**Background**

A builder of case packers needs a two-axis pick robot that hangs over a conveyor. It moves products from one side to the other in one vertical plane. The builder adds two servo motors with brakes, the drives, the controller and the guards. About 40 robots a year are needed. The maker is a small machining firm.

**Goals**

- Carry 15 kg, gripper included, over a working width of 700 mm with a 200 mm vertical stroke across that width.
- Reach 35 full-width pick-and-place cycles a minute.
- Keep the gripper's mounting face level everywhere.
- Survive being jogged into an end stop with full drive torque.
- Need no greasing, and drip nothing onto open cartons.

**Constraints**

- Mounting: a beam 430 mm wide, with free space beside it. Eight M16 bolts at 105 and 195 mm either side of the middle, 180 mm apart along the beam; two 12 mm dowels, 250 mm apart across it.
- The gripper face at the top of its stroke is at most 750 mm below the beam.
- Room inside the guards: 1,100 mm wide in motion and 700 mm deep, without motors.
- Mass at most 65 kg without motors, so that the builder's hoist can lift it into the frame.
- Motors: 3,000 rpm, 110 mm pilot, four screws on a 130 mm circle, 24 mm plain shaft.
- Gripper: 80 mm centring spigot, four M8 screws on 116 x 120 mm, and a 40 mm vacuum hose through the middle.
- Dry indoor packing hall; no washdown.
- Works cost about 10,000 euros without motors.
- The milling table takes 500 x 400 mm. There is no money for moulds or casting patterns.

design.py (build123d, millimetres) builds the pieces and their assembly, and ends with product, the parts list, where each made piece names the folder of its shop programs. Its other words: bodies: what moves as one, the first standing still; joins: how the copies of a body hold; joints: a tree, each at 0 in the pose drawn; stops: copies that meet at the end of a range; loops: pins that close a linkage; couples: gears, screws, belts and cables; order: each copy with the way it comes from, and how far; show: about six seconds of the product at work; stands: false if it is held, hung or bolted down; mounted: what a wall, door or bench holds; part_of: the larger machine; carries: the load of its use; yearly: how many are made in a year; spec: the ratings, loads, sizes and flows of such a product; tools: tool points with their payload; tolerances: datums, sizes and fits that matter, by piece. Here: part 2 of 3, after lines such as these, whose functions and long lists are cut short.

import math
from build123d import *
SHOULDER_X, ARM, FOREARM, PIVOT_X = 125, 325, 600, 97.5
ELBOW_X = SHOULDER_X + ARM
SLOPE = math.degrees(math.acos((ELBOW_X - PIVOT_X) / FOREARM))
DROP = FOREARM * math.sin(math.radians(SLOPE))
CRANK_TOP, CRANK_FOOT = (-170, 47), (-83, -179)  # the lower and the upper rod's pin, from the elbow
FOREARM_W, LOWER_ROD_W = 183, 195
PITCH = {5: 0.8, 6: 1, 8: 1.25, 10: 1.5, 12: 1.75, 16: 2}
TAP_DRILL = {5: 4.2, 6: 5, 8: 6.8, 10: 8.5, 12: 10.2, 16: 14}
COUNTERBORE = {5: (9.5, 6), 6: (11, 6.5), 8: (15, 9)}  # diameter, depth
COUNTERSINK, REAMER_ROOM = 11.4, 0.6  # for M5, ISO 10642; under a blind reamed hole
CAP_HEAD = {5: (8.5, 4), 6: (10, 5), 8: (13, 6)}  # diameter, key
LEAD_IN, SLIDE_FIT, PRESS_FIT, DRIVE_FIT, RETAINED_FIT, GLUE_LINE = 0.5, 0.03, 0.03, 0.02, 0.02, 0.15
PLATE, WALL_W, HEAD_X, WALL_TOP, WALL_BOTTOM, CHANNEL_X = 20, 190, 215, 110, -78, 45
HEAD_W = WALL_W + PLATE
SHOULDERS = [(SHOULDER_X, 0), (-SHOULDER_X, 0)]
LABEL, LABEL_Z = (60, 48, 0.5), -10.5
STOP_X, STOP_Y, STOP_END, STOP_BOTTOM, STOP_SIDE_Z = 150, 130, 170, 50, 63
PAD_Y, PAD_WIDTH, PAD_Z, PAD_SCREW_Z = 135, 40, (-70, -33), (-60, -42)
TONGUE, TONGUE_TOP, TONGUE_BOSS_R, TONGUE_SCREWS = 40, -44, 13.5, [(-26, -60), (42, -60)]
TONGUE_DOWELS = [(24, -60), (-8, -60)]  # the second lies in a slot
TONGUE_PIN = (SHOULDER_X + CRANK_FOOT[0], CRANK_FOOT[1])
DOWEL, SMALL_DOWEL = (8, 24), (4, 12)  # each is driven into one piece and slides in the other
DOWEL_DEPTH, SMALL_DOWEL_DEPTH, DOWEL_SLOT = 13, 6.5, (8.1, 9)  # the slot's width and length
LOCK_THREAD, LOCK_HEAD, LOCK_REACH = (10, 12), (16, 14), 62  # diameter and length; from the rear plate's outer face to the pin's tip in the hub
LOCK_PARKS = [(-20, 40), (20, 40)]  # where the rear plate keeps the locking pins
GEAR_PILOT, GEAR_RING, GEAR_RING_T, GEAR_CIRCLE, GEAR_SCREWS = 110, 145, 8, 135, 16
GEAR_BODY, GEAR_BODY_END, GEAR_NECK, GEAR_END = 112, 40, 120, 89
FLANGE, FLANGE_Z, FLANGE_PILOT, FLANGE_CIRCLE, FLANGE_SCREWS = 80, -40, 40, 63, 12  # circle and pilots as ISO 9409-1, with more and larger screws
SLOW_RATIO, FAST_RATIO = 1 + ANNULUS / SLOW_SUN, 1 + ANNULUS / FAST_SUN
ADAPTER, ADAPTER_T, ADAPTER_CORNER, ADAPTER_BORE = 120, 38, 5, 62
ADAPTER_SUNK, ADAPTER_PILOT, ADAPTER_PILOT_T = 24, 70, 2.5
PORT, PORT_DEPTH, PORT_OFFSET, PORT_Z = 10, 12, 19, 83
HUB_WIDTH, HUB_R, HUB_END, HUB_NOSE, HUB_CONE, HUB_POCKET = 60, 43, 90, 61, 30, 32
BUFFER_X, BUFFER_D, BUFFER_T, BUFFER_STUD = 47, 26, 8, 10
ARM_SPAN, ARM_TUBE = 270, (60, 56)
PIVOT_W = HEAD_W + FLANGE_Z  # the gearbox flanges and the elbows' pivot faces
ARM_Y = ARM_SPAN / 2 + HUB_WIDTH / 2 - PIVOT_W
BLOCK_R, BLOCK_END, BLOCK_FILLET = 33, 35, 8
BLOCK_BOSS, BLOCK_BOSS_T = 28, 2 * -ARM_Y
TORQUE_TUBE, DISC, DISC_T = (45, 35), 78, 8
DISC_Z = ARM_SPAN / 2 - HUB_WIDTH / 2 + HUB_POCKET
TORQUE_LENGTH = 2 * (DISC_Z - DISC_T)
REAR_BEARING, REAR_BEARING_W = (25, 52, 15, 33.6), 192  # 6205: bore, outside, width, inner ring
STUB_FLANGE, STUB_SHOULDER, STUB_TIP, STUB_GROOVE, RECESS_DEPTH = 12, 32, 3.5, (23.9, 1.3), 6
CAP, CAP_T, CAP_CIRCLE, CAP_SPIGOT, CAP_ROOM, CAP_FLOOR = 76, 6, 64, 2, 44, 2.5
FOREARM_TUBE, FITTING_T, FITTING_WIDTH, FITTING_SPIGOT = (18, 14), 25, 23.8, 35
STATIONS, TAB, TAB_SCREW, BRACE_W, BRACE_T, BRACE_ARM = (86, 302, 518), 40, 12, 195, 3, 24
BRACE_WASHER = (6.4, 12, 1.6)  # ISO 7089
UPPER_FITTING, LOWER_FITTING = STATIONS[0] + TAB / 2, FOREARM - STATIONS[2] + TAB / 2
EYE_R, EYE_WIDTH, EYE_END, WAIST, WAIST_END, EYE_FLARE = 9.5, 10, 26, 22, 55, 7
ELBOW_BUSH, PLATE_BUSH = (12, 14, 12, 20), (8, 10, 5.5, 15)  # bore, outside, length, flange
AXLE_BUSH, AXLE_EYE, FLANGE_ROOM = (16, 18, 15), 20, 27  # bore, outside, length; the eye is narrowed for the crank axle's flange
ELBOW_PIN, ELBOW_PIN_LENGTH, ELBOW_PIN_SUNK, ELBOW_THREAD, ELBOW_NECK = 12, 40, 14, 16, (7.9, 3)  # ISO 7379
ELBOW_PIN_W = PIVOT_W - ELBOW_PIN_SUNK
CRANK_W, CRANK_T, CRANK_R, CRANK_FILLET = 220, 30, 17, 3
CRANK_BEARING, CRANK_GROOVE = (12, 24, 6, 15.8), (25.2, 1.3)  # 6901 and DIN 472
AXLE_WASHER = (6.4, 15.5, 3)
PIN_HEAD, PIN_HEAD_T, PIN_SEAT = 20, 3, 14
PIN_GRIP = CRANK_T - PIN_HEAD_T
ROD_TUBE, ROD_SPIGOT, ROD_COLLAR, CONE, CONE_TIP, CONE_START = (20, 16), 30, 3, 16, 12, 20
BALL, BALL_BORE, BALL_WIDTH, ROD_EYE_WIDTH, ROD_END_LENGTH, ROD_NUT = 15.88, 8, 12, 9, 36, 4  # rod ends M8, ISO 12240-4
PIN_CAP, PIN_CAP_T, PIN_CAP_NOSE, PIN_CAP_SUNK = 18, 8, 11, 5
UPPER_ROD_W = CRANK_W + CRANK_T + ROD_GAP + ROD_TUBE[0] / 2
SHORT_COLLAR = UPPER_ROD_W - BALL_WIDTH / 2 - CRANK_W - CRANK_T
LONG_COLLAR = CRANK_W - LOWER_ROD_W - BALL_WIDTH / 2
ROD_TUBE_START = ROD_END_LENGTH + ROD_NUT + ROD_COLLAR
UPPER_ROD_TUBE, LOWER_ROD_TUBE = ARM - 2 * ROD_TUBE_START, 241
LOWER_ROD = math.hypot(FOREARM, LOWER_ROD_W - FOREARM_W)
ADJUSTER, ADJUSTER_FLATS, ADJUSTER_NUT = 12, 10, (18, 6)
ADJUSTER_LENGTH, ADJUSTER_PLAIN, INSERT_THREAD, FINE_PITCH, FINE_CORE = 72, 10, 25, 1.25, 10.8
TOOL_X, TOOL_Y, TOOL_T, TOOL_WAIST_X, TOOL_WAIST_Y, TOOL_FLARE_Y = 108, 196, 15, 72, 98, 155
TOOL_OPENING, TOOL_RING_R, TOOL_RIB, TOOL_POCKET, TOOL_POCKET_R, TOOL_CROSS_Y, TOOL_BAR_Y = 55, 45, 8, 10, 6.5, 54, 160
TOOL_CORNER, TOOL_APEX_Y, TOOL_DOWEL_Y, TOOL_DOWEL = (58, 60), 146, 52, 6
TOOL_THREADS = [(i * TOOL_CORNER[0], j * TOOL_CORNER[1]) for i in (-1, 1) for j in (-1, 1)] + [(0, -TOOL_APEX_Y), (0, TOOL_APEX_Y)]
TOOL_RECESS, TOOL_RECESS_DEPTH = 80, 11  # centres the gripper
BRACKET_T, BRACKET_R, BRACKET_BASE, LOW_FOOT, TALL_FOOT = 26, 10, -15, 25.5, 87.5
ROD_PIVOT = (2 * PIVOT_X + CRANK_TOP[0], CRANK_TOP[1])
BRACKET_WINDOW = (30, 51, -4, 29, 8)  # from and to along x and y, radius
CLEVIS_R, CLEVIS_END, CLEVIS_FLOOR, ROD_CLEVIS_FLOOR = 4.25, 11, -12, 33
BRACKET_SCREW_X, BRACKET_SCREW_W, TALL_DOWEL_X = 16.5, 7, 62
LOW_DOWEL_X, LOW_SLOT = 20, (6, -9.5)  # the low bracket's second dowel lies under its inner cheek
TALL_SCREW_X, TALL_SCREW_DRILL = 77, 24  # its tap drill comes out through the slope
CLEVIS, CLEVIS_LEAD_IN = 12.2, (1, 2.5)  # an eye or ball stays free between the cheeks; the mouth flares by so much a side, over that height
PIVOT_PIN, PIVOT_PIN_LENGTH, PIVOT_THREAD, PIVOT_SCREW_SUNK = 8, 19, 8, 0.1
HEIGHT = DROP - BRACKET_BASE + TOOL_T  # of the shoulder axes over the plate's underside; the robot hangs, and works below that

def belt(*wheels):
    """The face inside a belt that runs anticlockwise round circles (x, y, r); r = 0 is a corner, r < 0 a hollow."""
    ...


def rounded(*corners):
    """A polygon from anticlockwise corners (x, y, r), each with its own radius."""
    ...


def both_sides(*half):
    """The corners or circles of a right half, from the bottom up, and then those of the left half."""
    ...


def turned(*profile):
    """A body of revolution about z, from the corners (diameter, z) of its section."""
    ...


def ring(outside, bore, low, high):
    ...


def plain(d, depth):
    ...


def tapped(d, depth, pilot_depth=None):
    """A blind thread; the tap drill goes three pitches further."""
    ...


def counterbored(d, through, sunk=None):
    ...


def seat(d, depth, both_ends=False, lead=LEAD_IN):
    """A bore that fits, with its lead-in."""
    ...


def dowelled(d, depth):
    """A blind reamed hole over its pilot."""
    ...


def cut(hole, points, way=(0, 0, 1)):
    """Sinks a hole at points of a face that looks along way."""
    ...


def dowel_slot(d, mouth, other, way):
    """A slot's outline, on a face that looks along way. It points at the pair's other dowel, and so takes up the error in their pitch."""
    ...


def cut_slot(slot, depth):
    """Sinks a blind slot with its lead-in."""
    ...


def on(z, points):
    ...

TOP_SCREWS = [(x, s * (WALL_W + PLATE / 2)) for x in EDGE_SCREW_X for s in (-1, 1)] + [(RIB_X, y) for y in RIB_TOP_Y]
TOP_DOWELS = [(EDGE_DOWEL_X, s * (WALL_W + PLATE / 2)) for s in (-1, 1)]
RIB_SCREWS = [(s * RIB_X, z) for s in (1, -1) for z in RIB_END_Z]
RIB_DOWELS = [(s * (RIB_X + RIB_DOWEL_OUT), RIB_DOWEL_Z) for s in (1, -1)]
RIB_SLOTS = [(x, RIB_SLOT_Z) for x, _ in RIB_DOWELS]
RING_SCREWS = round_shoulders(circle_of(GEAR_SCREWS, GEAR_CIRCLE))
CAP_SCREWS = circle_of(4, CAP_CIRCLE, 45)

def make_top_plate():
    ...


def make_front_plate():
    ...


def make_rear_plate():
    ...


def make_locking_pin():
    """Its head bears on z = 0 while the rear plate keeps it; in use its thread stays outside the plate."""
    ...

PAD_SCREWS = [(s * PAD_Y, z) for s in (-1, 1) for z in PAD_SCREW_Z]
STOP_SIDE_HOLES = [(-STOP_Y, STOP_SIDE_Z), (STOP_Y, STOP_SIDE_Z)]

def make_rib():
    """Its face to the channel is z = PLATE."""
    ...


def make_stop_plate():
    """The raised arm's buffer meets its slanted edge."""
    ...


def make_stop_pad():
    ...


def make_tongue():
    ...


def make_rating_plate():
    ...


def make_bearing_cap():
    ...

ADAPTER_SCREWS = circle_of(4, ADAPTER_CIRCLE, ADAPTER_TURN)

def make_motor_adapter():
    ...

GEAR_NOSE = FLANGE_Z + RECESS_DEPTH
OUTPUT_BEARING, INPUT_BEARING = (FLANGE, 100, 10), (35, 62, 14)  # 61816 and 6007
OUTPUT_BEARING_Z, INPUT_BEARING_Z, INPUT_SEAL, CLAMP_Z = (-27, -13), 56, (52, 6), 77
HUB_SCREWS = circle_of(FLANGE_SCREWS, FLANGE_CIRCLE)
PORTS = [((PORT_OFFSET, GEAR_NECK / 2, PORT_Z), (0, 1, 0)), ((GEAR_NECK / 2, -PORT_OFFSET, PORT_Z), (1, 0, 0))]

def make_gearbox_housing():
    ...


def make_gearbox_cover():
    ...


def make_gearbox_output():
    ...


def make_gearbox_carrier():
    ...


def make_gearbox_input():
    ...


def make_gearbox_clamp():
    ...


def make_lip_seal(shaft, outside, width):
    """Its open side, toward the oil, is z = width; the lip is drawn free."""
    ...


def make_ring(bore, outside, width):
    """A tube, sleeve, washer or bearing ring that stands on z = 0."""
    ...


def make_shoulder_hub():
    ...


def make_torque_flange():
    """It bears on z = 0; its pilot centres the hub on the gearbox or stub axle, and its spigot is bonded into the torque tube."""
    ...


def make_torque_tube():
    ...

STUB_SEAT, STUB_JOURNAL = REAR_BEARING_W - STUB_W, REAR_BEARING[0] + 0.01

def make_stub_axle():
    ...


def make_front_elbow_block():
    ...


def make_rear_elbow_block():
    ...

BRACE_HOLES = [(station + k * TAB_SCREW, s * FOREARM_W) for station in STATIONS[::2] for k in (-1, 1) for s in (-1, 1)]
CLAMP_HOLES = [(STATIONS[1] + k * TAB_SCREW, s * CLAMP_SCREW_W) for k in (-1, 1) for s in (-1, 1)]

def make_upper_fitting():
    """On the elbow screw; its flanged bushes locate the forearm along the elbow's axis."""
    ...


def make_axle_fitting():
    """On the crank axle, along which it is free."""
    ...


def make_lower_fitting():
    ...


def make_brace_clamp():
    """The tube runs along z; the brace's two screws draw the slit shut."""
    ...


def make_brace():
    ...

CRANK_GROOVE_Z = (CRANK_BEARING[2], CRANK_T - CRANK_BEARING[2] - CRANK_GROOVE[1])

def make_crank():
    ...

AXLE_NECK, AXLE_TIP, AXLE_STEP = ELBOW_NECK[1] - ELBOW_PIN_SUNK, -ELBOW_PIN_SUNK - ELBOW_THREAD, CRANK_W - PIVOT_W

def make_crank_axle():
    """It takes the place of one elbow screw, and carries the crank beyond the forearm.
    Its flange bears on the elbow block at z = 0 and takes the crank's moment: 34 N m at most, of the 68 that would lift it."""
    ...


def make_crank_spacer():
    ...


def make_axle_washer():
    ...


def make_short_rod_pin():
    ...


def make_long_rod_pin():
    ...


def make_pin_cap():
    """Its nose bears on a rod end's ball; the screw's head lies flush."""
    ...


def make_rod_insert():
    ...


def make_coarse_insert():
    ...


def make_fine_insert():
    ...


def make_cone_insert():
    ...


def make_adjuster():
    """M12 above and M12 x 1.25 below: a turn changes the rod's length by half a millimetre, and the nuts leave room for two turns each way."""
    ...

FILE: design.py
# Tool plate and brackets
def tool_plate_outline():
    half = [(TOOL_WAIST_X, TOOL_WAIST_Y, 40), (TOOL_X, TOOL_FLARE_Y, 20), (TOOL_X, TOOL_Y, 1)]
    return rounded(*both_sides(*[(x, -y, r) for x, y, r in reversed(half)], *half))


def tool_plate_pockets():
    r, half, rim = TOOL_POCKET_R, TOOL_RIB / 2, TOOL_WAIST_X - TOOL_RIB
    lean = TOOL_CORNER[0] / (TOOL_APEX_Y - TOOL_CORNER[1])
    gap = half * math.hypot(1, lean) / lean  # from the middle of a diagonal rib to its side, along y
    low, top, boss = TOOL_CROSS_Y + half, TOOL_CROSS_Y - half - r, 1.5 * TOOL_RIB
    flare = rim + (TOOL_X - TOOL_WAIST_X) * (TOOL_BAR_Y - TOOL_WAIST_Y - 2) / (TOOL_FLARE_Y - TOOL_WAIST_Y)
    inner = rounded((half, low, r), ((TOOL_APEX_Y - gap - low) * lean, low, r), (half, TOOL_APEX_Y - gap - half / lean, r))
    outer = rounded((rim, TOOL_APEX_Y + gap - rim / lean, r), (rim, TOOL_WAIST_Y + 2, 48), (flare, TOOL_BAR_Y, r), (boss, TOOL_BAR_Y, r), (boss, TOOL_APEX_Y + gap - boss / lean, r))
    side = belt((rim - r, -top, r), (rim - r, top, r), (30, top, r), (0, 0, -TOOL_RING_R), (30, -top, r))
    right = [side, inner, outer, inner.mirror(Plane.XZ), outer.mirror(Plane.XZ)]
    return right + [pocket.mirror(Plane.YZ) for pocket in right]


LOW_SCREWS = [(-BRACKET_SCREW_X, s * BRACKET_SCREW_W) for s in (-1, 1)]  # along x and along the pivot
TALL_SCREWS = [(BRACKET_SCREW_X, s * BRACKET_SCREW_W) for s in (-1, 1)] + [(TALL_SCREW_X, 0)]
LOW_DOWELS, TALL_DOWELS = [(-LOW_DOWEL_X, 0), LOW_SLOT], [(BRACKET_SCREW_X, 0), (TALL_DOWEL_X, 0)]
BRACKET_THREAD = 8.5


def under_brackets(low, tall):
    front = [(PIVOT_X + x, -w - FOREARM_W) for x, w in low] + [(x - PIVOT_X, -w - FOREARM_W) for x, w in tall]
    return front + [(-x, -y) for x, y in front]


def make_tool_plate():
    with BuildPart() as plate:
        extrude(tool_plate_outline(), TOOL_T)
        for pocket in tool_plate_pockets():
            extrude(Pos(0, 0, TOOL_T) * pocket, TOOL_POCKET, dir=(0, 0, -1), mode=Mode.SUBTRACT)
        cut(plain(TOOL_OPENING, TOOL_T), [(0, 0, TOOL_T)])
        cut(seat(TOOL_RECESS, TOOL_RECESS_DEPTH), [(0, 0, 0)], (0, 0, -1))
        cut(plain(8, TOOL_T), on(TOOL_T, TOOL_THREADS))
        cut(seat(TOOL_DOWEL, TOOL_T), [(0, s * TOOL_DOWEL_Y, 0) for s in (-1, 1)], (0, 0, -1))
        cut(counterbored(5, TOOL_T), on(0, under_brackets(LOW_SCREWS, TALL_SCREWS)), (0, 0, -1))
        cut(dowelled(SMALL_DOWEL[0] - DRIVE_FIT, SMALL_DOWEL_DEPTH), on(TOOL_T, under_brackets(LOW_DOWELS, TALL_DOWELS)))
    return plate.part


def make_pivot_pin():
    """It lies in both cheeks of a clevis, between two countersunk screws."""
    d, half = PIVOT_PIN - SLIDE_FIT, PIVOT_PIN_LENGTH / 2
    with BuildPart() as pin:
        Cylinder(d / 2, PIVOT_PIN_LENGTH)
        chamfer(pin.edges().filter_by(GeomType.CIRCLE), LEAD_IN)
        cut(plain(TAP_DRILL[5], PIVOT_PIN_LENGTH), [(0, 0, half)])
        for s in (-1, 1):
            cut(plain(5, PIVOT_THREAD), [(0, 0, s * half)], (0, 0, s))
    return pin.part


def cut_clevis(pivot, floor, end, way):
    """A slot that is open upward and along way, with a flared mouth; its pin's bore is reamed through both cheeks."""
    (flare, height), top = CLEVIS_LEAD_IN, pivot[1] + BRACKET_R
    with BuildSketch(Plane.YZ.offset(end)) as slot:
        with Locations((floor, 0)):
            RectangleRounded(TALL_FOOT, CLEVIS, CLEVIS_R, align=(Align.MIN, Align.CENTER))
        Polygon((top - height, -CLEVIS / 2), (top + height, -CLEVIS / 2 - 2 * flare), (top + height, CLEVIS / 2 + 2 * flare), (top - height, CLEVIS / 2), align=None)
    extrude(slot.sketch, TALL_FOOT, dir=(way, 0, 0), mode=Mode.SUBTRACT)
    cut(seat(PIVOT_PIN, BRACKET_T, True, (COUNTERSINK - PIVOT_PIN) / 2), on(BRACKET_T / 2, [pivot]))


def cut_bracket_base(screws, dowels):
    cut(tapped(5, BRACKET_THREAD), [(x, BRACKET_BASE, z) for x, z in screws], (0, -1, 0))
    cut(dowelled(SMALL_DOWEL[0] + SLIDE_FIT, SMALL_DOWEL_DEPTH), [(x, BRACKET_BASE, z) for x, z in dowels], (0, -1, 0))


def low_bracket_outline():
    return belt((BRACKET_R, BRACKET_BASE, 0), (0, 0, BRACKET_R), (21 - LOW_FOOT, BRACKET_BASE, 20), (-LOW_FOOT, BRACKET_BASE, 0))


def low_bracket_slot():
    """With the round hole it leaves the bracket 0.1 degrees of play each way; the pin bears 0.16 of skew in its bushes."""
    return dowel_slot(SMALL_DOWEL[0], *[(x, BRACKET_BASE, z) for x, z in LOW_DOWELS[::-1]], (0, -1, 0))


def make_low_bracket():
    with BuildPart() as bracket:
        extrude(low_bracket_outline(), BRACKET_T / 2, both=True)
        cut_clevis((0, 0), CLEVIS_FLOOR, -CLEVIS_END, 1)
        cut_bracket_base(LOW_SCREWS, LOW_DOWELS[:1])
        cut_slot(low_bracket_slot(), SMALL_DOWEL_DEPTH)
    return bracket.part


def tall_bracket_outline():
    r = 4.5
    return belt((TALL_FOOT, BRACKET_BASE, 0), (TALL_FOOT, BRACKET_BASE + 2, 0), (*ROD_PIVOT, BRACKET_R), (ROD_PIVOT[0] - BRACKET_R - r, BRACKET_R + r, -r),
                (0, 0, BRACKET_R), (-BRACKET_R, BRACKET_BASE, 0))


def bracket_window():
    left, right, low, high, r = BRACKET_WINDOW
    return rounded((left, low, r), (right, low, r), (right, high, r), (left, high, r))


def tall_bracket_slot():
    """For the dowel that is further from the forearm's pivot"""
    return dowel_slot(SMALL_DOWEL[0], *[(x, BRACKET_BASE, z) for x, z in TALL_DOWELS[::-1]], (0, -1, 0))


def make_tall_bracket():
    with BuildPart() as bracket:
        extrude(tall_bracket_outline(), BRACKET_T / 2, both=True)
        extrude(bracket_window(), BRACKET_T / 2, both=True, mode=Mode.SUBTRACT)
        cut_clevis((0, 0), CLEVIS_FLOOR, CLEVIS_END, -1)
        cut_clevis(ROD_PIVOT, ROD_CLEVIS_FLOOR, CLEVIS_END, 1)
        cut_bracket_base(TALL_SCREWS[:2], TALL_DOWELS[:1])
        cut_slot(tall_bracket_slot(), SMALL_DOWEL_DEPTH)
        cut(tapped(5, BRACKET_THREAD, TALL_SCREW_DRILL), [(TALL_SCREW_X, BRACKET_BASE, 0)], (0, -1, 0))
    return bracket.part


# Standard parts
def shank(d, length):
    return turned((0, 0), (d, 0), (d, 0.6 - length), (d - 1.2, -length), (0, -length))


def cut_socket(key, top, depth):
    with BuildSketch(Plane.XY.offset(top)) as socket:
        RegularPolygon(key / 2, 6, major_radius=False)
    extrude(socket.sketch, -depth, mode=Mode.SUBTRACT)


def make_cap_screw(d, length):
    head, key = CAP_HEAD[d]
    with BuildPart() as screw:  # ISO 4762
        add(turned((0, 0), (head, 0), (head, 0.9 * d), (head - 0.2 * d, d), (0, d)))
        add(shank(d, length))
        cut_socket(key, d, 0.55 * d)
    return screw.part


def make_button_screw(length):
    with BuildPart() as screw:  # ISO 7380, M6
        with BuildSketch(Plane.XZ):
            with BuildLine():
                Polyline((2.4, 3.3), (0, 3.3), (0, 0), (5.25, 0), (5.25, 0.5))
                RadiusArc((5.25, 0.5), (2.4, 3.3), -5.6)
            make_face()
        revolve(axis=Axis.Z)
        add(shank(6, length))
        cut_socket(4, 3.3, 2)
    return screw.part


def make_countersunk_screw(length):
    with BuildPart() as screw:  # ISO 10642, M5
        add(turned((0, 0), (11.2, 0), (5, -3.1), (0, -3.1)))
        add(shank(5, length))
        cut_socket(3, 0, 2.2)
    return screw.part


def hexagon(flats, height):
    with BuildPart() as head:
        with BuildSketch():
            RegularPolygon(flats / 2, 6, major_radius=False)
        extrude(amount=height)
        edge = 0.06 * flats
        add(turned((0, 0), (0.99 * flats, 0), (1.2 * flats, edge), (1.2 * flats, height - edge), (0.99 * flats, height), (0, height)), mode=Mode.INTERSECT)
    return head.part


def make_hexagon_screw(length):
    with BuildPart() as screw:  # ISO 4017, M6
        add(hexagon(10, 4))
        add(shank(6, length))
    return screw.part


def make_thin_nut(d, flats, height):
    with BuildPart() as nut:  # ISO 4035
        add(hexagon(flats, height))
        cut(plain(d, height), [(0, 0, height)])
    return nut.part


def make_stud(length):
    with BuildPart() as stud:  # ISO 4026, M8
        add(shank(8, length))
        cut_socket(4, 0, 5)
    return stud.part


def make_shoulder_screw():
    top, (neck, relief) = ELBOW_PIN_LENGTH + 8, ELBOW_NECK
    with BuildPart() as screw:  # ISO 7379
        add(turned((0, -ELBOW_THREAD), (8.2, -ELBOW_THREAD), (10, 0.9 - ELBOW_THREAD), (10, -relief), (neck, -relief), (neck, 0), (ELBOW_PIN - 0.7, 0), (ELBOW_PIN - SLIDE_FIT, 0.35),
                   (ELBOW_PIN - SLIDE_FIT, ELBOW_PIN_LENGTH), (18, ELBOW_PIN_LENGTH), (18, top - 0.7), (16.6, top), (0, top)))
        cut_socket(6, top, 4.9)
    return screw.part


def make_dowel(d, length):
    return turned((0, 0), (0.9 * d, 0), (d, 0.2 * d), (d, length - 0.08 * d), (0.84 * d, length), (0, length))  # ISO 8734


def make_bush(bore, outside, length, flange):
    return turned((bore, 1 - length), (outside - 0.4, 1 - length), (outside, 1.6 - length), (outside, 0), (flange, 0), (flange, 1), (bore + 1, 1), (bore, 0.5))


def make_plain_bush(bore, outside, length):
    return turned((bore, 0), (outside - 0.4, 0), (outside, 0.6), (outside, length - 0.6), (outside - 0.4, length), (bore, length))  # ISO 3547


def make_buffer():
    with BuildPart() as buffer:
        Cylinder(BUFFER_D / 2, BUFFER_T, align=(Align.CENTER, Align.CENTER, Align.MIN))
        fillet(buffer.edges().sort_by(Axis.Z)[-1], 1.5)
        add(shank(6, BUFFER_STUD))
    return buffer.part


def make_port_plug():
    return turned((0, 0), (PORT - 1, 0), (PORT, 0.5), (PORT, PORT_DEPTH / 2), (0, PORT_DEPTH / 2))


def make_shaft_circlip():
    inner = STUB_GROOVE[0] / 2
    with BuildPart() as clip:  # DIN 471, 25 x 1.2
        with BuildSketch():
            with Locations((0, 0.6)):
                Circle(inner + 2.4)
            with Locations((0, -inner)):
                Rectangle(12.2, 8)
            Circle(inner, mode=Mode.SUBTRACT)
            with Locations((0, -inner)):
                Rectangle(4.2, 10, mode=Mode.SUBTRACT)
            with Locations((-4.1, -13.8), (4.1, -13.8)):
                Circle(1, mode=Mode.SUBTRACT)
        extrude(amount=1.2)
    return clip.part


def make_bore_circlip():
    outer = CRANK_GROOVE[0] / 2
    with BuildPart() as clip:  # DIN 472, 24 x 1.2
        with BuildSketch():
            Circle(outer + 1)
            with Locations((0, -0.5)):
                Circle(outer - 2.1, mode=Mode.SUBTRACT)
            with Locations((0, -outer)):
                Rectangle(13.2, 8.8)
            Circle(outer, mode=Mode.INTERSECT)
            with Locations((0, -outer)):
                Rectangle(5.2, 10, mode=Mode.SUBTRACT)
            with Locations((-4.6, -9.6), (4.6, -9.6)):
                Circle(1, mode=Mode.SUBTRACT)
        extrude(amount=1.2)
    return clip.part


def rod_end_eye(head):
    """The bore runs along y, and the shank will point to -z."""
    with BuildPart() as eye:
        Cylinder(head / 2, ROD_EYE_WIDTH, rotation=(90, 0, 0))
        fillet(eye.edges().filter_by(GeomType.CIRCLE), 0.15 * ROD_EYE_WIDTH)
        Sphere(BALL / 2 + 0.03, mode=Mode.SUBTRACT)
    return eye.part


def make_female_rod_end():
    with BuildPart() as body:
        add(rod_end_eye(22))
        add(ring(12.5, 0, -ROD_END_LENGTH, -9))
        with BuildSketch(Plane.XY.offset(-ROD_END_LENGTH)):
            RegularPolygon(7, 6, major_radius=False)
        extrude(amount=5)
        cut(plain(8, 16), [(0, 0, -ROD_END_LENGTH)], (0, 0, -1))
    return body.part


def make_male_rod_end():
    with BuildPart() as body:
        add(rod_end_eye(24))
        add(turned((0, -10), (8.9, -10), (8.9, -13.3), (8, -17), (8, -40.8), (6.3, -42), (0, -42)))
    return body.part


def make_ball():
    with BuildPart() as ball:
        Sphere(BALL / 2)
        Box(BALL, BALL_WIDTH, BALL, mode=Mode.INTERSECT)
        Cylinder(BALL_BORE / 2, BALL_WIDTH, rotation=(90, 0, 0), mode=Mode.SUBTRACT)
    return ball.part


# Places. Each list has the right side's copies first; the left side's linkage is the right one's, turned half round
def at(x, y, z, turn=0):
    """A frame whose z looks to the front."""
    return Pos(x, y, HEIGHT + z) * Rot(90, 0, 0) * Rot(0, 0, turn)


def each(frames, *places):
    return [frame * place for frame in frames for place in places]


def spots(z, points, flip=False):
    return [Pos(x, y, z) * Rot(180 * flip, 0, 0) for x, y in points]


def up(z):
    return Pos(0, 0, z)


OVER, HALF, ALONG, BACK, FACING = Rot(180, 0, 0), Rot(0, 0, 180), Rot(0, 90, 0), Rot(0, -90, 0), Rot(-90, 0, 0)
SIDES = [Location(), HALF]
WALLS = each(SIDES, at(0, -WALL_W, 0))
TOPS = each(SIDES, up(HEIGHT + WALL_TOP))
RIBS = each(SIDES, Pos(CHANNEL_X + PLATE, 0, HEIGHT) * Rot(0, 0, -90) * Rot(90, 0, 0))
GEARBOXES = [at(x, -HEAD_W, 0) for x, _ in SHOULDERS]
ADAPTERS = each(GEARBOXES, up(GEAR_END))
CAPS = [at(x, HEAD_W, 0) * OVER for x, _ in SHOULDERS]
ARMS = [at(SHOULDER_X, ARM_Y, 0), at(-SHOULDER_X, ARM_Y, 0, 180)]
ARM_ENDS = each(ARMS, Location(), OVER)
HUBS = each(ARM_ENDS, up(ARM_SPAN / 2))
BUFFERS = [Plane((s * (SHOULDER_X + BUFFER_X), ARM_Y + y, HEIGHT + way * HUB_R), z_dir=(0, 0, way)).location
           for s in (1, -1) for y, way in ((-ARM_SPAN / 2, -1), (ARM_SPAN / 2, -1), (ARM_SPAN / 2, 1))]  # under each hub, and on the rear one
STUBS = each(HUBS[1::2], up(HUB_WIDTH / 2))
FOREARMS = each(SIDES, at(ELBOW_X, 0, 0, 180 + SLOPE) * OVER)
LEGS = each(FOREARMS, up(-FOREARM_W), up(FOREARM_W))
FEET = each(LEGS, Pos(FOREARM, 0, 0) * Rot(0, 180, 0))
BRACES = each(FOREARMS, Pos(0, FITTING_T / 2, 0) * FACING)
AXLES = each(SIDES, at(ELBOW_X, -PIVOT_W, 0))
CRANKS = each(AXLES, up(AXLE_STEP))
CRANK_RACES = each(CRANKS, Location(), up(CRANK_T - CRANK_BEARING[2]))
SHORT_PINS = each(SIDES, at(TONGUE_PIN[0], PIN_GRIP - HEAD_W - TONGUE, TONGUE_PIN[1])) + each(CRANKS, Pos(*CRANK_FOOT, PIN_HEAD_T))
LONG_PINS = each(CRANKS, Pos(*CRANK_TOP, PIN_GRIP) * OVER)
BALLS = each(SHORT_PINS, up(PIN_GRIP + SHORT_COLLAR + BALL_WIDTH / 2)) + each(LONG_PINS, up(PIN_GRIP + LONG_COLLAR + BALL_WIDTH / 2))
UPPER_RODS = each(SIDES, Pos(TONGUE_PIN[0], -UPPER_ROD_W, HEIGHT + TONGUE_PIN[1]) * ALONG)  # a rod runs along its own z
LOWER_RODS = each(SIDES, Pos(ELBOW_X + CRANK_TOP[0], -LOWER_ROD_W, HEIGHT + CRANK_TOP[1]) * Rot(0, -90 - SLOPE, 0)
                  * Rot(-math.degrees(math.acos(FOREARM / LOWER_ROD)), 0, 0))
ROD_ENDS = UPPER_RODS + each(UPPER_RODS, up(ARM) * OVER) + LOWER_RODS
LOWER_TUBE_END = LOWER_ROD - CONE_START - CONE
GAP_START, GAP_END = ROD_TUBE_START + LOWER_ROD_TUBE, LOWER_TUBE_END - LOWER_ROD_TUBE
TOOL = up(HEIGHT - DROP + BRACKET_BASE - TOOL_T)
LOW_BRACKETS, TALL_BRACKETS = each(SIDES, at(PIVOT_X, -FOREARM_W, -DROP)), each(SIDES, at(-PIVOT_X, -FOREARM_W, -DROP))
ROD_PIVOTS = each(TALL_BRACKETS, Pos(*ROD_PIVOT))
PIVOTS = [LOW_BRACKETS[0], TALL_BRACKETS[1], LOW_BRACKETS[1], TALL_BRACKETS[0], *ROD_PIVOTS]

if __name__ == "__main__":
    top_plate, rib, stop_plate, stop_pad, tongue = make_top_plate(), make_rib(), make_stop_plate(), make_stop_pad(), make_tongue()
    bearing_cap, locking_pin, motor_adapter, port_plug = make_bearing_cap(), make_locking_pin(), make_motor_adapter(), make_port_plug()
    housing, cover, output, carrier = make_gearbox_housing(), make_gearbox_cover(), make_gearbox_output(), make_gearbox_carrier()
    input_shaft, input_clamp = make_gearbox_input(), make_gearbox_clamp()
    output_bearing, input_bearing = make_ring(FLANGE + 0.04, *OUTPUT_BEARING[1:]), make_ring(INPUT_BEARING[0] + 0.04, *INPUT_BEARING[1:])
    output_seal, input_seal = make_lip_seal(FLANGE, OUTPUT_BEARING[1], 6), make_lip_seal(INPUT_BEARING[0], *INPUT_SEAL)
    hub, buffer, torque_flange, torque_tube, stub_axle = make_shoulder_hub(), make_buffer(), make_torque_flange(), make_torque_tube(), make_stub_axle()
    front_block, rear_block = make_front_elbow_block(), make_rear_elbow_block()
    arm_tube, cross_tube = make_ring(*ARM_TUBE[::-1], ARM - HUB_END - BLOCK_END), make_ring(*ARM_TUBE[::-1], ARM_SPAN - HUB_WIDTH)
    rear_inner, rear_outer = make_ring(REAR_BEARING[0], REAR_BEARING[3], REAR_BEARING[2]), make_ring(REAR_BEARING[3] + 0.1, *REAR_BEARING[1:3])
    upper_fitting, lower_fitting, brace_clamp, brace = make_upper_fitting(), make_lower_fitting(), make_brace_clamp(), make_brace()
    forearm_tube = make_ring(*FOREARM_TUBE[::-1], FOREARM - UPPER_FITTING - LOWER_FITTING)
    elbow_bush, plate_bush, axle_bush = make_bush(*ELBOW_BUSH), make_bush(*PLATE_BUSH), make_plain_bush(*AXLE_BUSH)
    axle_fitting, pivot_pin = make_axle_fitting(), make_pivot_pin()
    crank, crank_axle, crank_spacer, short_pin, long_pin = make_crank(), make_crank_axle(), make_crank_spacer(), make_short_rod_pin(), make_long_rod_pin()
    crank_inner, crank_outer = make_ring(CRANK_BEARING[0], CRANK_BEARING[3], CRANK_BEARING[2]), make_ring(CRANK_BEARING[3] + 0.1, *CRANK_BEARING[1:3])
    upper_rod_tube, lower_rod_tube = make_ring(*ROD_TUBE[::-1], UPPER_ROD_TUBE), make_ring(*ROD_TUBE[::-1], LOWER_ROD_TUBE)
    rod_insert, coarse_insert, fine_insert, cone_insert, adjuster = make_rod_insert(), make_coarse_insert(), make_fine_insert(), make_cone_insert(), make_adjuster()
    rod_end, foot_end, ball, pin_cap = make_female_rod_end(), make_male_rod_end(), make_ball(), make_pin_cap()
    low_bracket, tall_bracket = make_low_bracket(), make_tall_bracket()
    m8x25, m8x45, m6x25, m5x20, m5x16, m5x12 = (make_cap_screw(*size) for size in ((8, 25), (8, 45), (6, 25), (5, 20), (5, 16), (5, 12)))
    brace_screw, clamp_screw, end_screw, pivot_screw = make_hexagon_screw(16), make_hexagon_screw(25), make_button_screw(12), make_countersunk_screw(10)
    elbow_screw, stud, nut, washer = make_shoulder_screw(), make_stud(35), make_thin_nut(8, 13, ROD_NUT), make_ring(*BRACE_WASHER)
    axle_washer, adjuster_nut = make_axle_washer(), make_thin_nut(ADJUSTER, *ADJUSTER_NUT)
    dowel, small_dowel, shaft_circlip, bore_circlip = make_dowel(*DOWEL), make_dowel(*SMALL_DOWEL), make_shaft_circlip(), make_bore_circlip()
    m8_seat, m6_seat = PLATE - COUNTERBORE[8][1], PLATE - COUNTERBORE[6][1]

    assembly = Compound(children=[
        WALLS[0] * make_front_plate(),  # Front plate-1
        WALLS[1] * make_rear_plate(),  # Rear plate-1
        *[place * top_plate for place in TOPS],  # Top plate
        *[place * rib for place in RIBS],  # Rib
        *[place * stop_plate for place in (at(0, STOP_Y + PLATE / 2, 0), HALF * at(0, PLATE / 2 - STOP_Y, 0))],  # Stop plate
        *[place * stop_pad for place in each(SIDES, *[at(CHANNEL_X + PLATE, y, 0) for y in (-PAD_Y, PAD_Y)])],  # Stop pad
        *[place * tongue for place in each(WALLS, up(PLATE))],  # Tongue
        at(0, -HEAD_W, LABEL_Z) * make_rating_plate(),  # Rating plate-1
        *[place * bearing_cap for place in CAPS],  # Bearing cap
        *[place * locking_pin for place in each(WALLS[1:], *spots(PLATE, LOCK_PARKS))],  # Locking pin
        *[place * m8x25 for place in each(WALLS, *spots(m8_seat, RIB_SCREWS))],  # Rib screw
        *[place * small_dowel for place in each(WALLS, *spots(SMALL_DOWEL[1] / 2, RIB_DOWELS, True)) + each(WALLS[:1], *spots(-SMALL_DOWEL[1] / 2, RIB_SLOTS))],  # Rib dowel
        *[place * m8x25 for place in each(TOPS, *spots(m8_seat, TOP_SCREWS))],  # Top screw
        *[place * m8x25 for place in each(TOPS[:1], *spots(m8_seat, [(STOP_X, STOP_Y), (-STOP_X, STOP_Y)]))],  # Stop screw
        *[place * m6x25 for place in (rib_place * Pos(*hole, m6_seat) for rib_place, hole in zip(RIBS, STOP_SIDE_HOLES))],  # Stop side screw
        *[place * m6x25 for place in each(RIBS, *spots(m6_seat, PAD_SCREWS))],  # Pad screw
        *[place * m8x45 for place in each(WALLS, *spots(TONGUE + m8_seat, TONGUE_SCREWS))],  # Tongue screw
        *[place * m5x16 for place in each(CAPS, *spots(CAP_T, CAP_SCREWS))],  # Cap screw
        *[place * dowel for place in each(TOPS, *spots(-DOWEL[1] / 2, TOP_DOWELS))],  # Top dowel
        *[place * dowel for place in each(WALLS, *spots(PLATE - DOWEL[1] / 2, TONGUE_DOWELS))],  # Tongue dowel
        *[place * housing for place in GEARBOXES],  # Gearbox housing
        *[place * cover for place in GEARBOXES],  # Gearbox cover
        *[place * output for place in GEARBOXES],  # Gearbox output
        *[place * carrier for place in GEARBOXES],  # Gearbox carrier
        *[place * input_shaft for place in GEARBOXES],  # Gearbox input
        *[place * input_clamp for place in GEARBOXES],  # Gearbox clamp
        *[place * output_bearing for place in each(GEARBOXES, *map(up, OUTPUT_BEARING_Z))],  # Gearbox output bearing
        *[place * input_bearing for place in each(GEARBOXES, up(INPUT_BEARING_Z))],  # Gearbox input bearing
        *[place * output_seal for place in each(GEARBOXES, up(GEAR_NOSE))],  # Gearbox output seal
        *[place * input_seal for place in each(GEARBOXES, up(INPUT_BEARING_Z + INPUT_BEARING[2] + INPUT_SEAL[1]) * OVER)],  # Gearbox input seal
        *[place * port_plug for place in each(GEARBOXES, *[Plane(port, z_dir=way).location * up(-PORT_DEPTH) for port, way in PORTS])],  # Gearbox plug
        *[place * m5x20 for place in each(WALLS[:1], *spots(PLATE + GEAR_RING_T, RING_SCREWS))],  # Ring screw
        *[place * motor_adapter for place in ADAPTERS],  # Motor adapter
        *[place * m6x25 for place in each(ADAPTERS, *spots(ADAPTER_T - ADAPTER_SUNK, ADAPTER_SCREWS))],  # Adapter screw
        *[place * hub for place in HUBS],  # Shoulder hub
        *[place * buffer for place in BUFFERS],  # Buffer
        *[place * torque_flange for place in each(ARM_ENDS, up(DISC_Z))],  # Torque flange
        *[place * torque_tube for place in each(ARMS, up(-TORQUE_LENGTH / 2))],  # Torque tube
        *[place * m8x45 for place in each(ARM_ENDS, *spots(DISC_Z - DISC_T, HUB_SCREWS, True))],  # Hub screw
        *[place * stub_axle for place in STUBS],  # Stub axle
        *[place * rear_inner for place in each(STUBS, up(STUB_SEAT))],  # Rear bearing inner
        *[place * rear_outer for place in each(STUBS, up(STUB_SEAT))],  # Rear bearing outer

        *[place * shaft_circlip for place in each(STUBS, up(STUB_SEAT + REAR_BEARING[2] + 0.05))],  # Stub circlip
        *[place * arm_tube for place in each(HUBS, Pos(HUB_END, 0, 0) * ALONG)],  # Arm tube
        *[place * front_block for place in each(HUBS[::2], Pos(ARM, 0, 0))],  # Front elbow block
        *[place * rear_block for place in each(HUBS[1::2], Pos(ARM, 0, 0))],  # Rear elbow block
        *[place * cross_tube for place in each(ARMS, Pos(ARM, 0, (HUB_WIDTH - ARM_SPAN) / 2))],  # Cross tube
        *[place * elbow_screw for place in each(SIDES, at(ELBOW_X, ELBOW_PIN_W, 0) * OVER)],  # Elbow screw
        *[place * crank_axle for place in AXLES],  # Crank axle
        *[place * axle_fitting for place in LEGS[::2]],  # Axle fitting
        *[place * upper_fitting for place in LEGS[1::2]],  # Upper fitting
        *[place * lower_fitting for place in FEET],  # Lower fitting
        *[place * forearm_tube for place in each(LEGS, Pos(UPPER_FITTING, 0, 0) * ALONG)],  # Forearm tube
        *[place * brace_clamp for place in (leg * Pos(STATIONS[1], 0, 0) * way for leg, way in zip(LEGS, [BACK, ALONG] * 2))],  # Brace clamp
        *[place * brace for place in BRACES],  # Brace
        *[place * washer for place in each(BRACES, *spots(BRACE_T, BRACE_HOLES + CLAMP_HOLES))],  # Brace washer
        *[place * brace_screw for place in each(BRACES, *spots(BRACE_T + BRACE_WASHER[2], BRACE_HOLES))],  # Brace screw
        *[place * clamp_screw for place in each(BRACES, *spots(BRACE_T + BRACE_WASHER[2], CLAMP_HOLES))],  # Clamp screw
        *[place * elbow_bush for place in each(LEGS[1::2], up(FITTING_WIDTH / 2), OVER * up(FITTING_WIDTH / 2))],  # Elbow bush
        *[place * axle_bush for place in each(LEGS[::2], up((AXLE_EYE - AXLE_BUSH[2] - FITTING_WIDTH) / 2))],  # Axle bush
        *[place * plate_bush for place in each(FEET, up(EYE_WIDTH / 2), OVER * up(EYE_WIDTH / 2))],  # Plate bush
        *[place * crank for place in CRANKS],  # Crank
        *[place * crank_inner for place in CRANK_RACES],  # Crank bearing inner
        *[place * crank_outer for place in CRANK_RACES],  # Crank bearing outer
        *[place * bore_circlip for place in each(CRANKS, *[up(z + 0.05) for z in CRANK_GROOVE_Z])],  # Crank circlip
        *[place * crank_spacer for place in each(CRANKS, up(CRANK_BEARING[2]))],  # Crank spacer
        *[place * axle_washer for place in each(CRANKS, up(CRANK_T))],  # Axle washer
        *[place * end_screw for place in each(CRANKS, up(CRANK_T + AXLE_WASHER[2]))],  # Axle screw
        *[place * short_pin for place in SHORT_PINS],  # Short rod pin
        *[place * long_pin for place in LONG_PINS],  # Long rod pin
        *[place * pin_cap for place in each(BALLS, up(BALL_WIDTH / 2))],  # Pin cap
        *[place * m5x12 for place in each(BALLS, up(BALL_WIDTH / 2 + PIN_CAP_T - PIN_CAP_SUNK))],  # Pin screw
        *[place * ball for place in each(BALLS, FACING)],  # Rod end ball
        *[place * rod_end for place in each(ROD_ENDS, OVER)],  # Rod end
        *[place * nut for place in each(ROD_ENDS, up(ROD_END_LENGTH))],  # Rod nut
        *[place * stud for place in each(ROD_ENDS, up(ROD_END_LENGTH - 13) * OVER)],  # Rod stud
        *[place * rod_insert for place in each(ROD_ENDS, up(ROD_TUBE_START))],  # Rod insert
        *[place * upper_rod_tube for place in each(UPPER_RODS, up(ROD_TUBE_START))],  # Upper rod tube
        *[place * lower_rod_tube for place in each(LOWER_RODS, up(ROD_TUBE_START), up(GAP_END))],  # Lower rod tube
        *[place * adjuster for place in each(LOWER_RODS, up((GAP_START + GAP_END) / 2) * OVER)],  # Adjuster
        *[place * adjuster_nut for place in each(LOWER_RODS, up(GAP_START + ROD_COLLAR))],  # Coarse nut
        *[place * adjuster_nut for place in each(LOWER_RODS, up(GAP_END - ROD_COLLAR) * OVER)],  # Fine nut
        *[place * coarse_insert for place in each(LOWER_RODS, up(GAP_START) * OVER)],  # Coarse insert
        *[place * fine_insert for place in each(LOWER_RODS, up(GAP_END))],  # Fine insert
        *[place * cone_insert for place in each(LOWER_RODS, up(LOWER_TUBE_END) * OVER)],  # Cone insert
        *[place * foot_end for place in each(LOWER_RODS, up(LOWER_ROD))],  # Foot rod end
        *[place * ball for place in each(ROD_PIVOTS, FACING)],  # Foot rod end ball
        TOOL * make_tool_plate(),  # Tool plate-1
        *[place * low_bracket for place in LOW_BRACKETS],  # Low bracket
        *[place * tall_bracket for place in TALL_BRACKETS],  # Tall bracket
        *[place * m5x16 for place in each([TOOL], *spots(COUNTERBORE[5][1], under_brackets(LOW_SCREWS, TALL_SCREWS), True))],  # Bracket screw
        *[place * small_dowel for place in each([TOOL], *spots(TOOL_T - SMALL_DOWEL[1] / 2, under_brackets(LOW_DOWELS, TALL_DOWELS)))],  # Bracket dowel
        *[place * pivot_pin for place in PIVOTS],  # Pivot pin
        *[place * pivot_screw for place in each(each(PIVOTS, Location(), OVER), up(BRACKET_T / 2 - PIVOT_SCREW_SUNK))],  # Pivot screw
    ])


# The product
SOFT, HARD, SHEET = "aluminium 6061-T6", "aluminium 7075-T6", "aluminium 5052-H32"
TOUGH, STAINLESS, HARDENING = "alloy steel 42CrMo4", "stainless steel 303", "stainless steel 420"
GREY, PALE, BLACK, RED = "#aeadb3 anodised aluminium", "#c2c2c2 anodised aluminium", "#2c2c2c anodised aluminium", "#800606 anodised aluminium"
GEARBOX = f"planetary gearbox, flange output, size {GEAR_PILOT}, {SLOW_RATIO * FAST_RATIO}:1, 250 N m, 400 N m peak, 3 arcmin"
GEARBOX_PARTS = {"housing": ("steel", "#3a3a3a paint", 2000), "cover": ("aluminium", PALE, 800), "output": ("steel", "ground steel", 1700),
                 "carrier": ("steel", "steel", 650), "input": ("steel", "#8c8c8c steel", 310), "clamp": ("steel", "#8c8c8c steel", 345),
                 "output bearing": ("bearing steel", "ground steel", 150), "input bearing": ("bearing steel", "ground steel", 155),
                 "output seal": ("rubber NBR", "black rubber", 16), "input seal": ("rubber NBR", "black rubber", 8), "plug": ("HDPE", "#c2c2c2 plastic", 0.5)}
COMPOSITE = {"material": "mild steel strip with sintered bronze and PTFE lining", "finish": "tin-plated steel"}
FOOT_ROD_END = "rod end M8, male, right-hand, bore 8, 10 kN, thread lock"  # it has no nut: high-strength thread lock fixes it in its cone
PAYLOAD, ACCELERATION = 15, 26  # kg; m/s2 at 35 cycles a minute, which asks 270 N m at peak and 3,000 rpm of each drive
NAMES, WAYS = ("right", "left"), (1, -1)
X, Y, Z = (lambda s=1: [s, 0, 0]), (lambda s=1: [0, s, 0]), (lambda s=1: [0, 0, s])


def made(name, material, finish, **more):
    return {name: {"folder": name.lower().replace(" ", "_"), "material": material, "finish": finish, **more}}


def bought(what, *names, **more):
    return {name: {"bought": what, **more} for name in names}


def screws(what, *names):
    return bought(what, *names, finish="zinc steel")


def thread(d, start, end, male=False, pitch=None):
    return {"male": male, "d": d, "pitch": pitch or PITCH[d], "from": list(start), "to": list(end)}


def elbow_thread(face):
    return [thread(10, (0, 0, face - ELBOW_PIN_SUNK), (0, 0, face - ELBOW_PIN_SUNK - ELBOW_THREAD - 2.5))]


def carbon(name, tube, length):
    grams = round(math.pi / 4 * (tube[0] ** 2 - tube[1] ** 2) * length * 0.00155)
    return bought(f"roll-wrapped carbon fibre tube {tube[0]} x {tube[1]}, cut to {length:g}", name, material="carbon fibre", finish="#4a4a46 carbon fibre", grams=grams)


def some(name, *numbers):
    return [f"{name}-{n}" for n in numbers]


def of(k, *names, per=1):
    """Side k's copies, where each side has per of them."""
    return [f"{name}-{k * per + n + 1}" for name in names for n in range(per)]


def every(name, count):
    return of(0, name, per=count)


def put(copies, way=None, travel=40):
    return {"put": copies, "from": list(way), "travel": travel} if way else {"put": copies}


def round_the_tube(copies, inward, first):
    """A hub's screws come in from above and from below the torque tube."""
    half = len(copies) // 2
    return [{"put": part, "path": [Y(70 * inward), Z(150 * way)]} for part, way in ((copies[:half], first), (copies[half:], -first))]


def group(name, *steps):
    return {"group": name, "steps": list(steps)}


def placed(points, position, **more):
    return [{"at": list(place), "position": position, **more} for place in points]


def flat(band, *points):
    return [{"at": list(place), "place": band} for place in points]


def drawing(datums, features):
    return {"general": "ISO 2768-mK", "datums": [list(datum) for datum in datums], "features": features}


def point(place):
    return list(place.position)


def heading(place, way=(0, 0, 1)):
    return list((place * Pos(*way)).position - place.position)


def shoulder_angles(x, depth):
    """Both arms' angles below level that bring the plate's pivots to x, at that depth under the shoulders."""
    angles = {}
    for name, s in zip(NAMES, WAYS):
        out = s * x + PIVOT_X - SHOULDER_X
        reach = math.hypot(out, depth)
        angles[f"{name} shoulder"] = round(math.degrees(math.atan2(depth, out) - math.acos((ARM ** 2 + reach ** 2 - FOREARM ** 2) / (2 * ARM * reach))), 1)
    return angles


PIECES = {
    **made("Front plate", SOFT, GREY), **made("Rear plate", SOFT, GREY, threads=[thread(LOCK_THREAD[0], (x, y, PLATE), (x, y, 0)) for x, y in LOCK_PARKS]), **made("Top plate", SOFT, GREY), **made("Rib", SOFT, GREY),
    **made("Stop plate", SOFT, GREY), **made("Stop pad", SOFT, GREY), **made("Tongue", SOFT, GREY), **made("Bearing cap", SOFT, GREY),
    **made("Rating plate", SHEET, "#0c0c0c anodised aluminium"), **made("Motor adapter", SOFT, PALE),
    **made("Shoulder hub", HARD, GREY),
    **made("Front elbow block", HARD, GREY, threads=elbow_thread(HUB_WIDTH / 2)), **made("Rear elbow block", HARD, GREY, threads=elbow_thread(HUB_WIDTH / 2 + BLOCK_BOSS_T)),
    **made("Torque flange", HARD, "#6a6a6a anodised aluminium"), **made("Torque tube", SOFT, "#6a6a6a anodised aluminium"),
    **made("Stub axle", TOUGH, "blackened steel"),
    **made("Locking pin", HARDENING, "ground steel", threads=[thread(LOCK_THREAD[0], (0, 0, -2), (0, 0, -LOCK_THREAD[1]), True)]),
    **made("Upper fitting", HARD, BLACK), **made("Axle fitting", HARD, BLACK), **made("Lower fitting", HARD, BLACK),
    **made("Brace clamp", SOFT, BLACK), **made("Brace", SOFT, "#77767a anodised aluminium"),
    **made("Crank", HARD, PALE), **made("Crank spacer", STAINLESS, "stainless steel"), **made("Axle washer", TOUGH, "nickel"),
    **made("Crank axle", TOUGH, "blackened steel", threads=[thread(10, (0, 0, -ELBOW_PIN_SUNK), (0, 0, AXLE_TIP), True)]),
    **made("Short rod pin", STAINLESS, "#7c7c7e stainless steel"), **made("Long rod pin", STAINLESS, "#7c7c7e stainless steel"),
    **made("Pin cap", STAINLESS, "stainless steel"), **made("Cone insert", HARD, BLACK),
    **made("Rod insert", HARD, BLACK, threads=[thread(8, (0, 0, -ROD_COLLAR), (0, 0, INSERT_THREAD - ROD_COLLAR))]),
    **made("Coarse insert", HARD, BLACK, threads=[thread(ADJUSTER, (0, 0, -ROD_COLLAR), (0, 0, INSERT_THREAD - ROD_COLLAR))]),
    **made("Fine insert", HARD, BLACK, threads=[thread(ADJUSTER, (0, 0, -ROD_COLLAR), (0, 0, INSERT_THREAD - ROD_COLLAR), pitch=FINE_PITCH)]),
    **made("Adjuster", TOUGH, "nickel", threads=[thread(ADJUSTER, (0, 0, s * ADJUSTER_PLAIN / 2), (0, 0, s * ADJUSTER_LENGTH / 2), True, pitch)
                                                 for s, pitch in ((1, PITCH[ADJUSTER]), (-1, FINE_PITCH))]),
    **made("Tool plate", SOFT, RED), **made("Low bracket", HARD, GREY), **made("Tall bracket", HARD, GREY), **made("Pivot pin", HARDENING, "ground steel"),
    **{f"Gearbox {part}": {"bought": GEARBOX, "material": material, "finish": finish, "grams": grams} for part, (material, finish, grams) in GEARBOX_PARTS.items()},
    **carbon("Arm tube", ARM_TUBE, ARM - HUB_END - BLOCK_END), **carbon("Cross tube", ARM_TUBE, ARM_SPAN - HUB_WIDTH),
    **carbon("Forearm tube", FOREARM_TUBE, FOREARM - UPPER_FITTING - LOWER_FITTING),
    **carbon("Upper rod tube", ROD_TUBE, UPPER_ROD_TUBE), **carbon("Lower rod tube", ROD_TUBE, LOWER_ROD_TUBE),
    **screws("ISO4762 M8x25", "Rib screw", "Top screw", "Stop screw"), **screws("ISO4762 M8x45", "Tongue screw", "Hub screw"),
    **screws("ISO4762 M6x25", "Stop side screw", "Pad screw", "Adapter screw"), **screws("ISO4762 M5x20", "Ring screw"),
    **screws("ISO4762 M5x16", "Cap screw", "Bracket screw"), **screws("ISO7380 M6x12", "Axle screw"),
    # Stainless, like the pins and caps that they join; their thread lock also keeps them from galling
    **bought("ISO4762 M5x12 A2-70", "Pin screw", material="stainless steel 304", finish="stainless steel"),
    **screws("ISO4017 M6x16", "Brace screw"), **screws("ISO4017 M6x25", "Clamp screw"), **bought("ISO10642 M5x10", "Pivot screw", finish="#a9a6cc zinc steel"),
    **screws("ISO4026 M8x35", "Rod stud"), **screws("ISO4035 M8", "Rod nut"), **screws("ISO7089 M6", "Brace washer"),
    **bought("ISO4035 M12", "Coarse nut", finish="blackened steel"), **bought("ISO4035 M12x1.25", "Fine nut", finish="blackened steel"),
    **bought("hardened dowel pin 8 m6 x 24, steel, ISO 8734", "Top dowel", "Tongue dowel", material="hardened steel, 60 HRC", finish="ground steel", grams=9.47),
    **bought("hardened dowel pin 4 m6 x 12, steel, ISO 8734", "Bracket dowel", "Rib dowel", material="hardened steel, 60 HRC", finish="ground steel", grams=1.18),
    # Zinc flake to ISO 10683 brings no hydrogen into the hard steel; the shoulder, on which the bushes run, stays as ground
    **bought("shoulder screw 12 x 40, M10, ISO 7379, 12.9", "Elbow screw", material="alloy steel 12.9", finish="zinc flake", grams=57.9,
             threads=[thread(10, (0, 0, -ELBOW_NECK[1]), (0, 0, -ELBOW_THREAD), True)]),
    **bought("BEARING 6205", "Rear bearing inner", "Rear bearing outer"), **bought("BEARING 6901", "Crank bearing inner", "Crank bearing outer"),
    **bought("shaft circlip DIN 471 25 x 1.2, groove 23.9 x 1.3", "Stub circlip", material="spring steel", finish="blackened spring steel", grams=1.838, flexible=True),
    **bought("bore circlip DIN 472 24 x 1.2, groove 25.2 x 1.3", "Crank circlip", material="spring steel", finish="blackened spring steel", grams=1.381, flexible=True),
    **bought("flanged composite bush 12 x 14 x 12, flange 20", "Elbow bush", **COMPOSITE, grams=4.88),
    **bought("flanged composite bush 8 x 10 x 5.5, flange 15", "Plate bush", **COMPOSITE, grams=1.9),
    **bought("wrapped composite bush 16 x 18 x 15", "Axle bush", **COMPOSITE, grams=6),
    **bought("female rod end M8, right-hand, bore 8, 10 kN", "Rod end", material="steel", finish="blackened steel", grams=32.7,
             threads=[thread(8, (0, 0, -ROD_END_LENGTH), (0, 0, 16 - ROD_END_LENGTH))]),
    **bought("female rod end M8, right-hand, bore 8, 10 kN", "Rod end ball", material="bearing steel", finish="chrome", grams=10.3),
    **bought(FOOT_ROD_END, "Foot rod end", material="steel", finish="blackened steel", grams=21.7, threads=[thread(8, (0, 0, -42), (0, 0, -17), True)]),
    **bought(FOOT_ROD_END, "Foot rod end ball", material="bearing steel", finish="chrome", grams=10.3),
    # One buffer gives about 2 mm under the gearbox's peak torque. Buffers end a jog or a slow sinking; from full speed the drives must stop the robot
    **bought(f"polyurethane stop buffer {BUFFER_D} x {BUFFER_T}, 90 Shore A, steel stud M6 x {BUFFER_STUD}", "Buffer", material="polyurethane rubber", finish="#5c0f1a rubber", grams=10,
             threads=[thread(6, (0, 0, 0), (0, 0, -BUFFER_STUD), True)]),
}
PIECES["Gearbox output"]["threads"] = [thread(8, (x, y, FLANGE_Z), (x, y, FLANGE_Z + 12)) for x, y in HUB_SCREWS]
PIECES["Gearbox cover"]["threads"] = [thread(6, (x, y, GEAR_END), (x, y, GEAR_END - 14)) for x, y in ADAPTER_SCREWS]

BODIES = {"head": ["Front plate-1"], "tool plate": ["Tool plate-1", *every("Low bracket", 2), *every("Tall bracket", 2), *every("Bracket screw", 10), *every("Bracket dowel", 8),
                                                    *every("Pivot pin", 6), *every("Pivot screw", 12), *every("Foot rod end ball", 2)]}
JOINS = [["Rating plate-1", "Front plate-1", "glue"]]
JOINS += [[dowel, "Tool plate-1", "press"] for dowel in every("Bracket dowel", 8)]
JOINS += [[f"Foot rod end ball-{n}", f"Pivot pin-{n + 4}", "glue"] for n in (1, 2)]  # with retaining compound
JOINTS, LOOPS, STOPS, COUPLES = [], [], [], []
HEAD_STEPS, ARM_STEPS, TOP_STEPS, REAR_STEPS, AXLE_STEPS, LEG_STEPS, LINK_STEPS = [], [], [], [], [], [], []
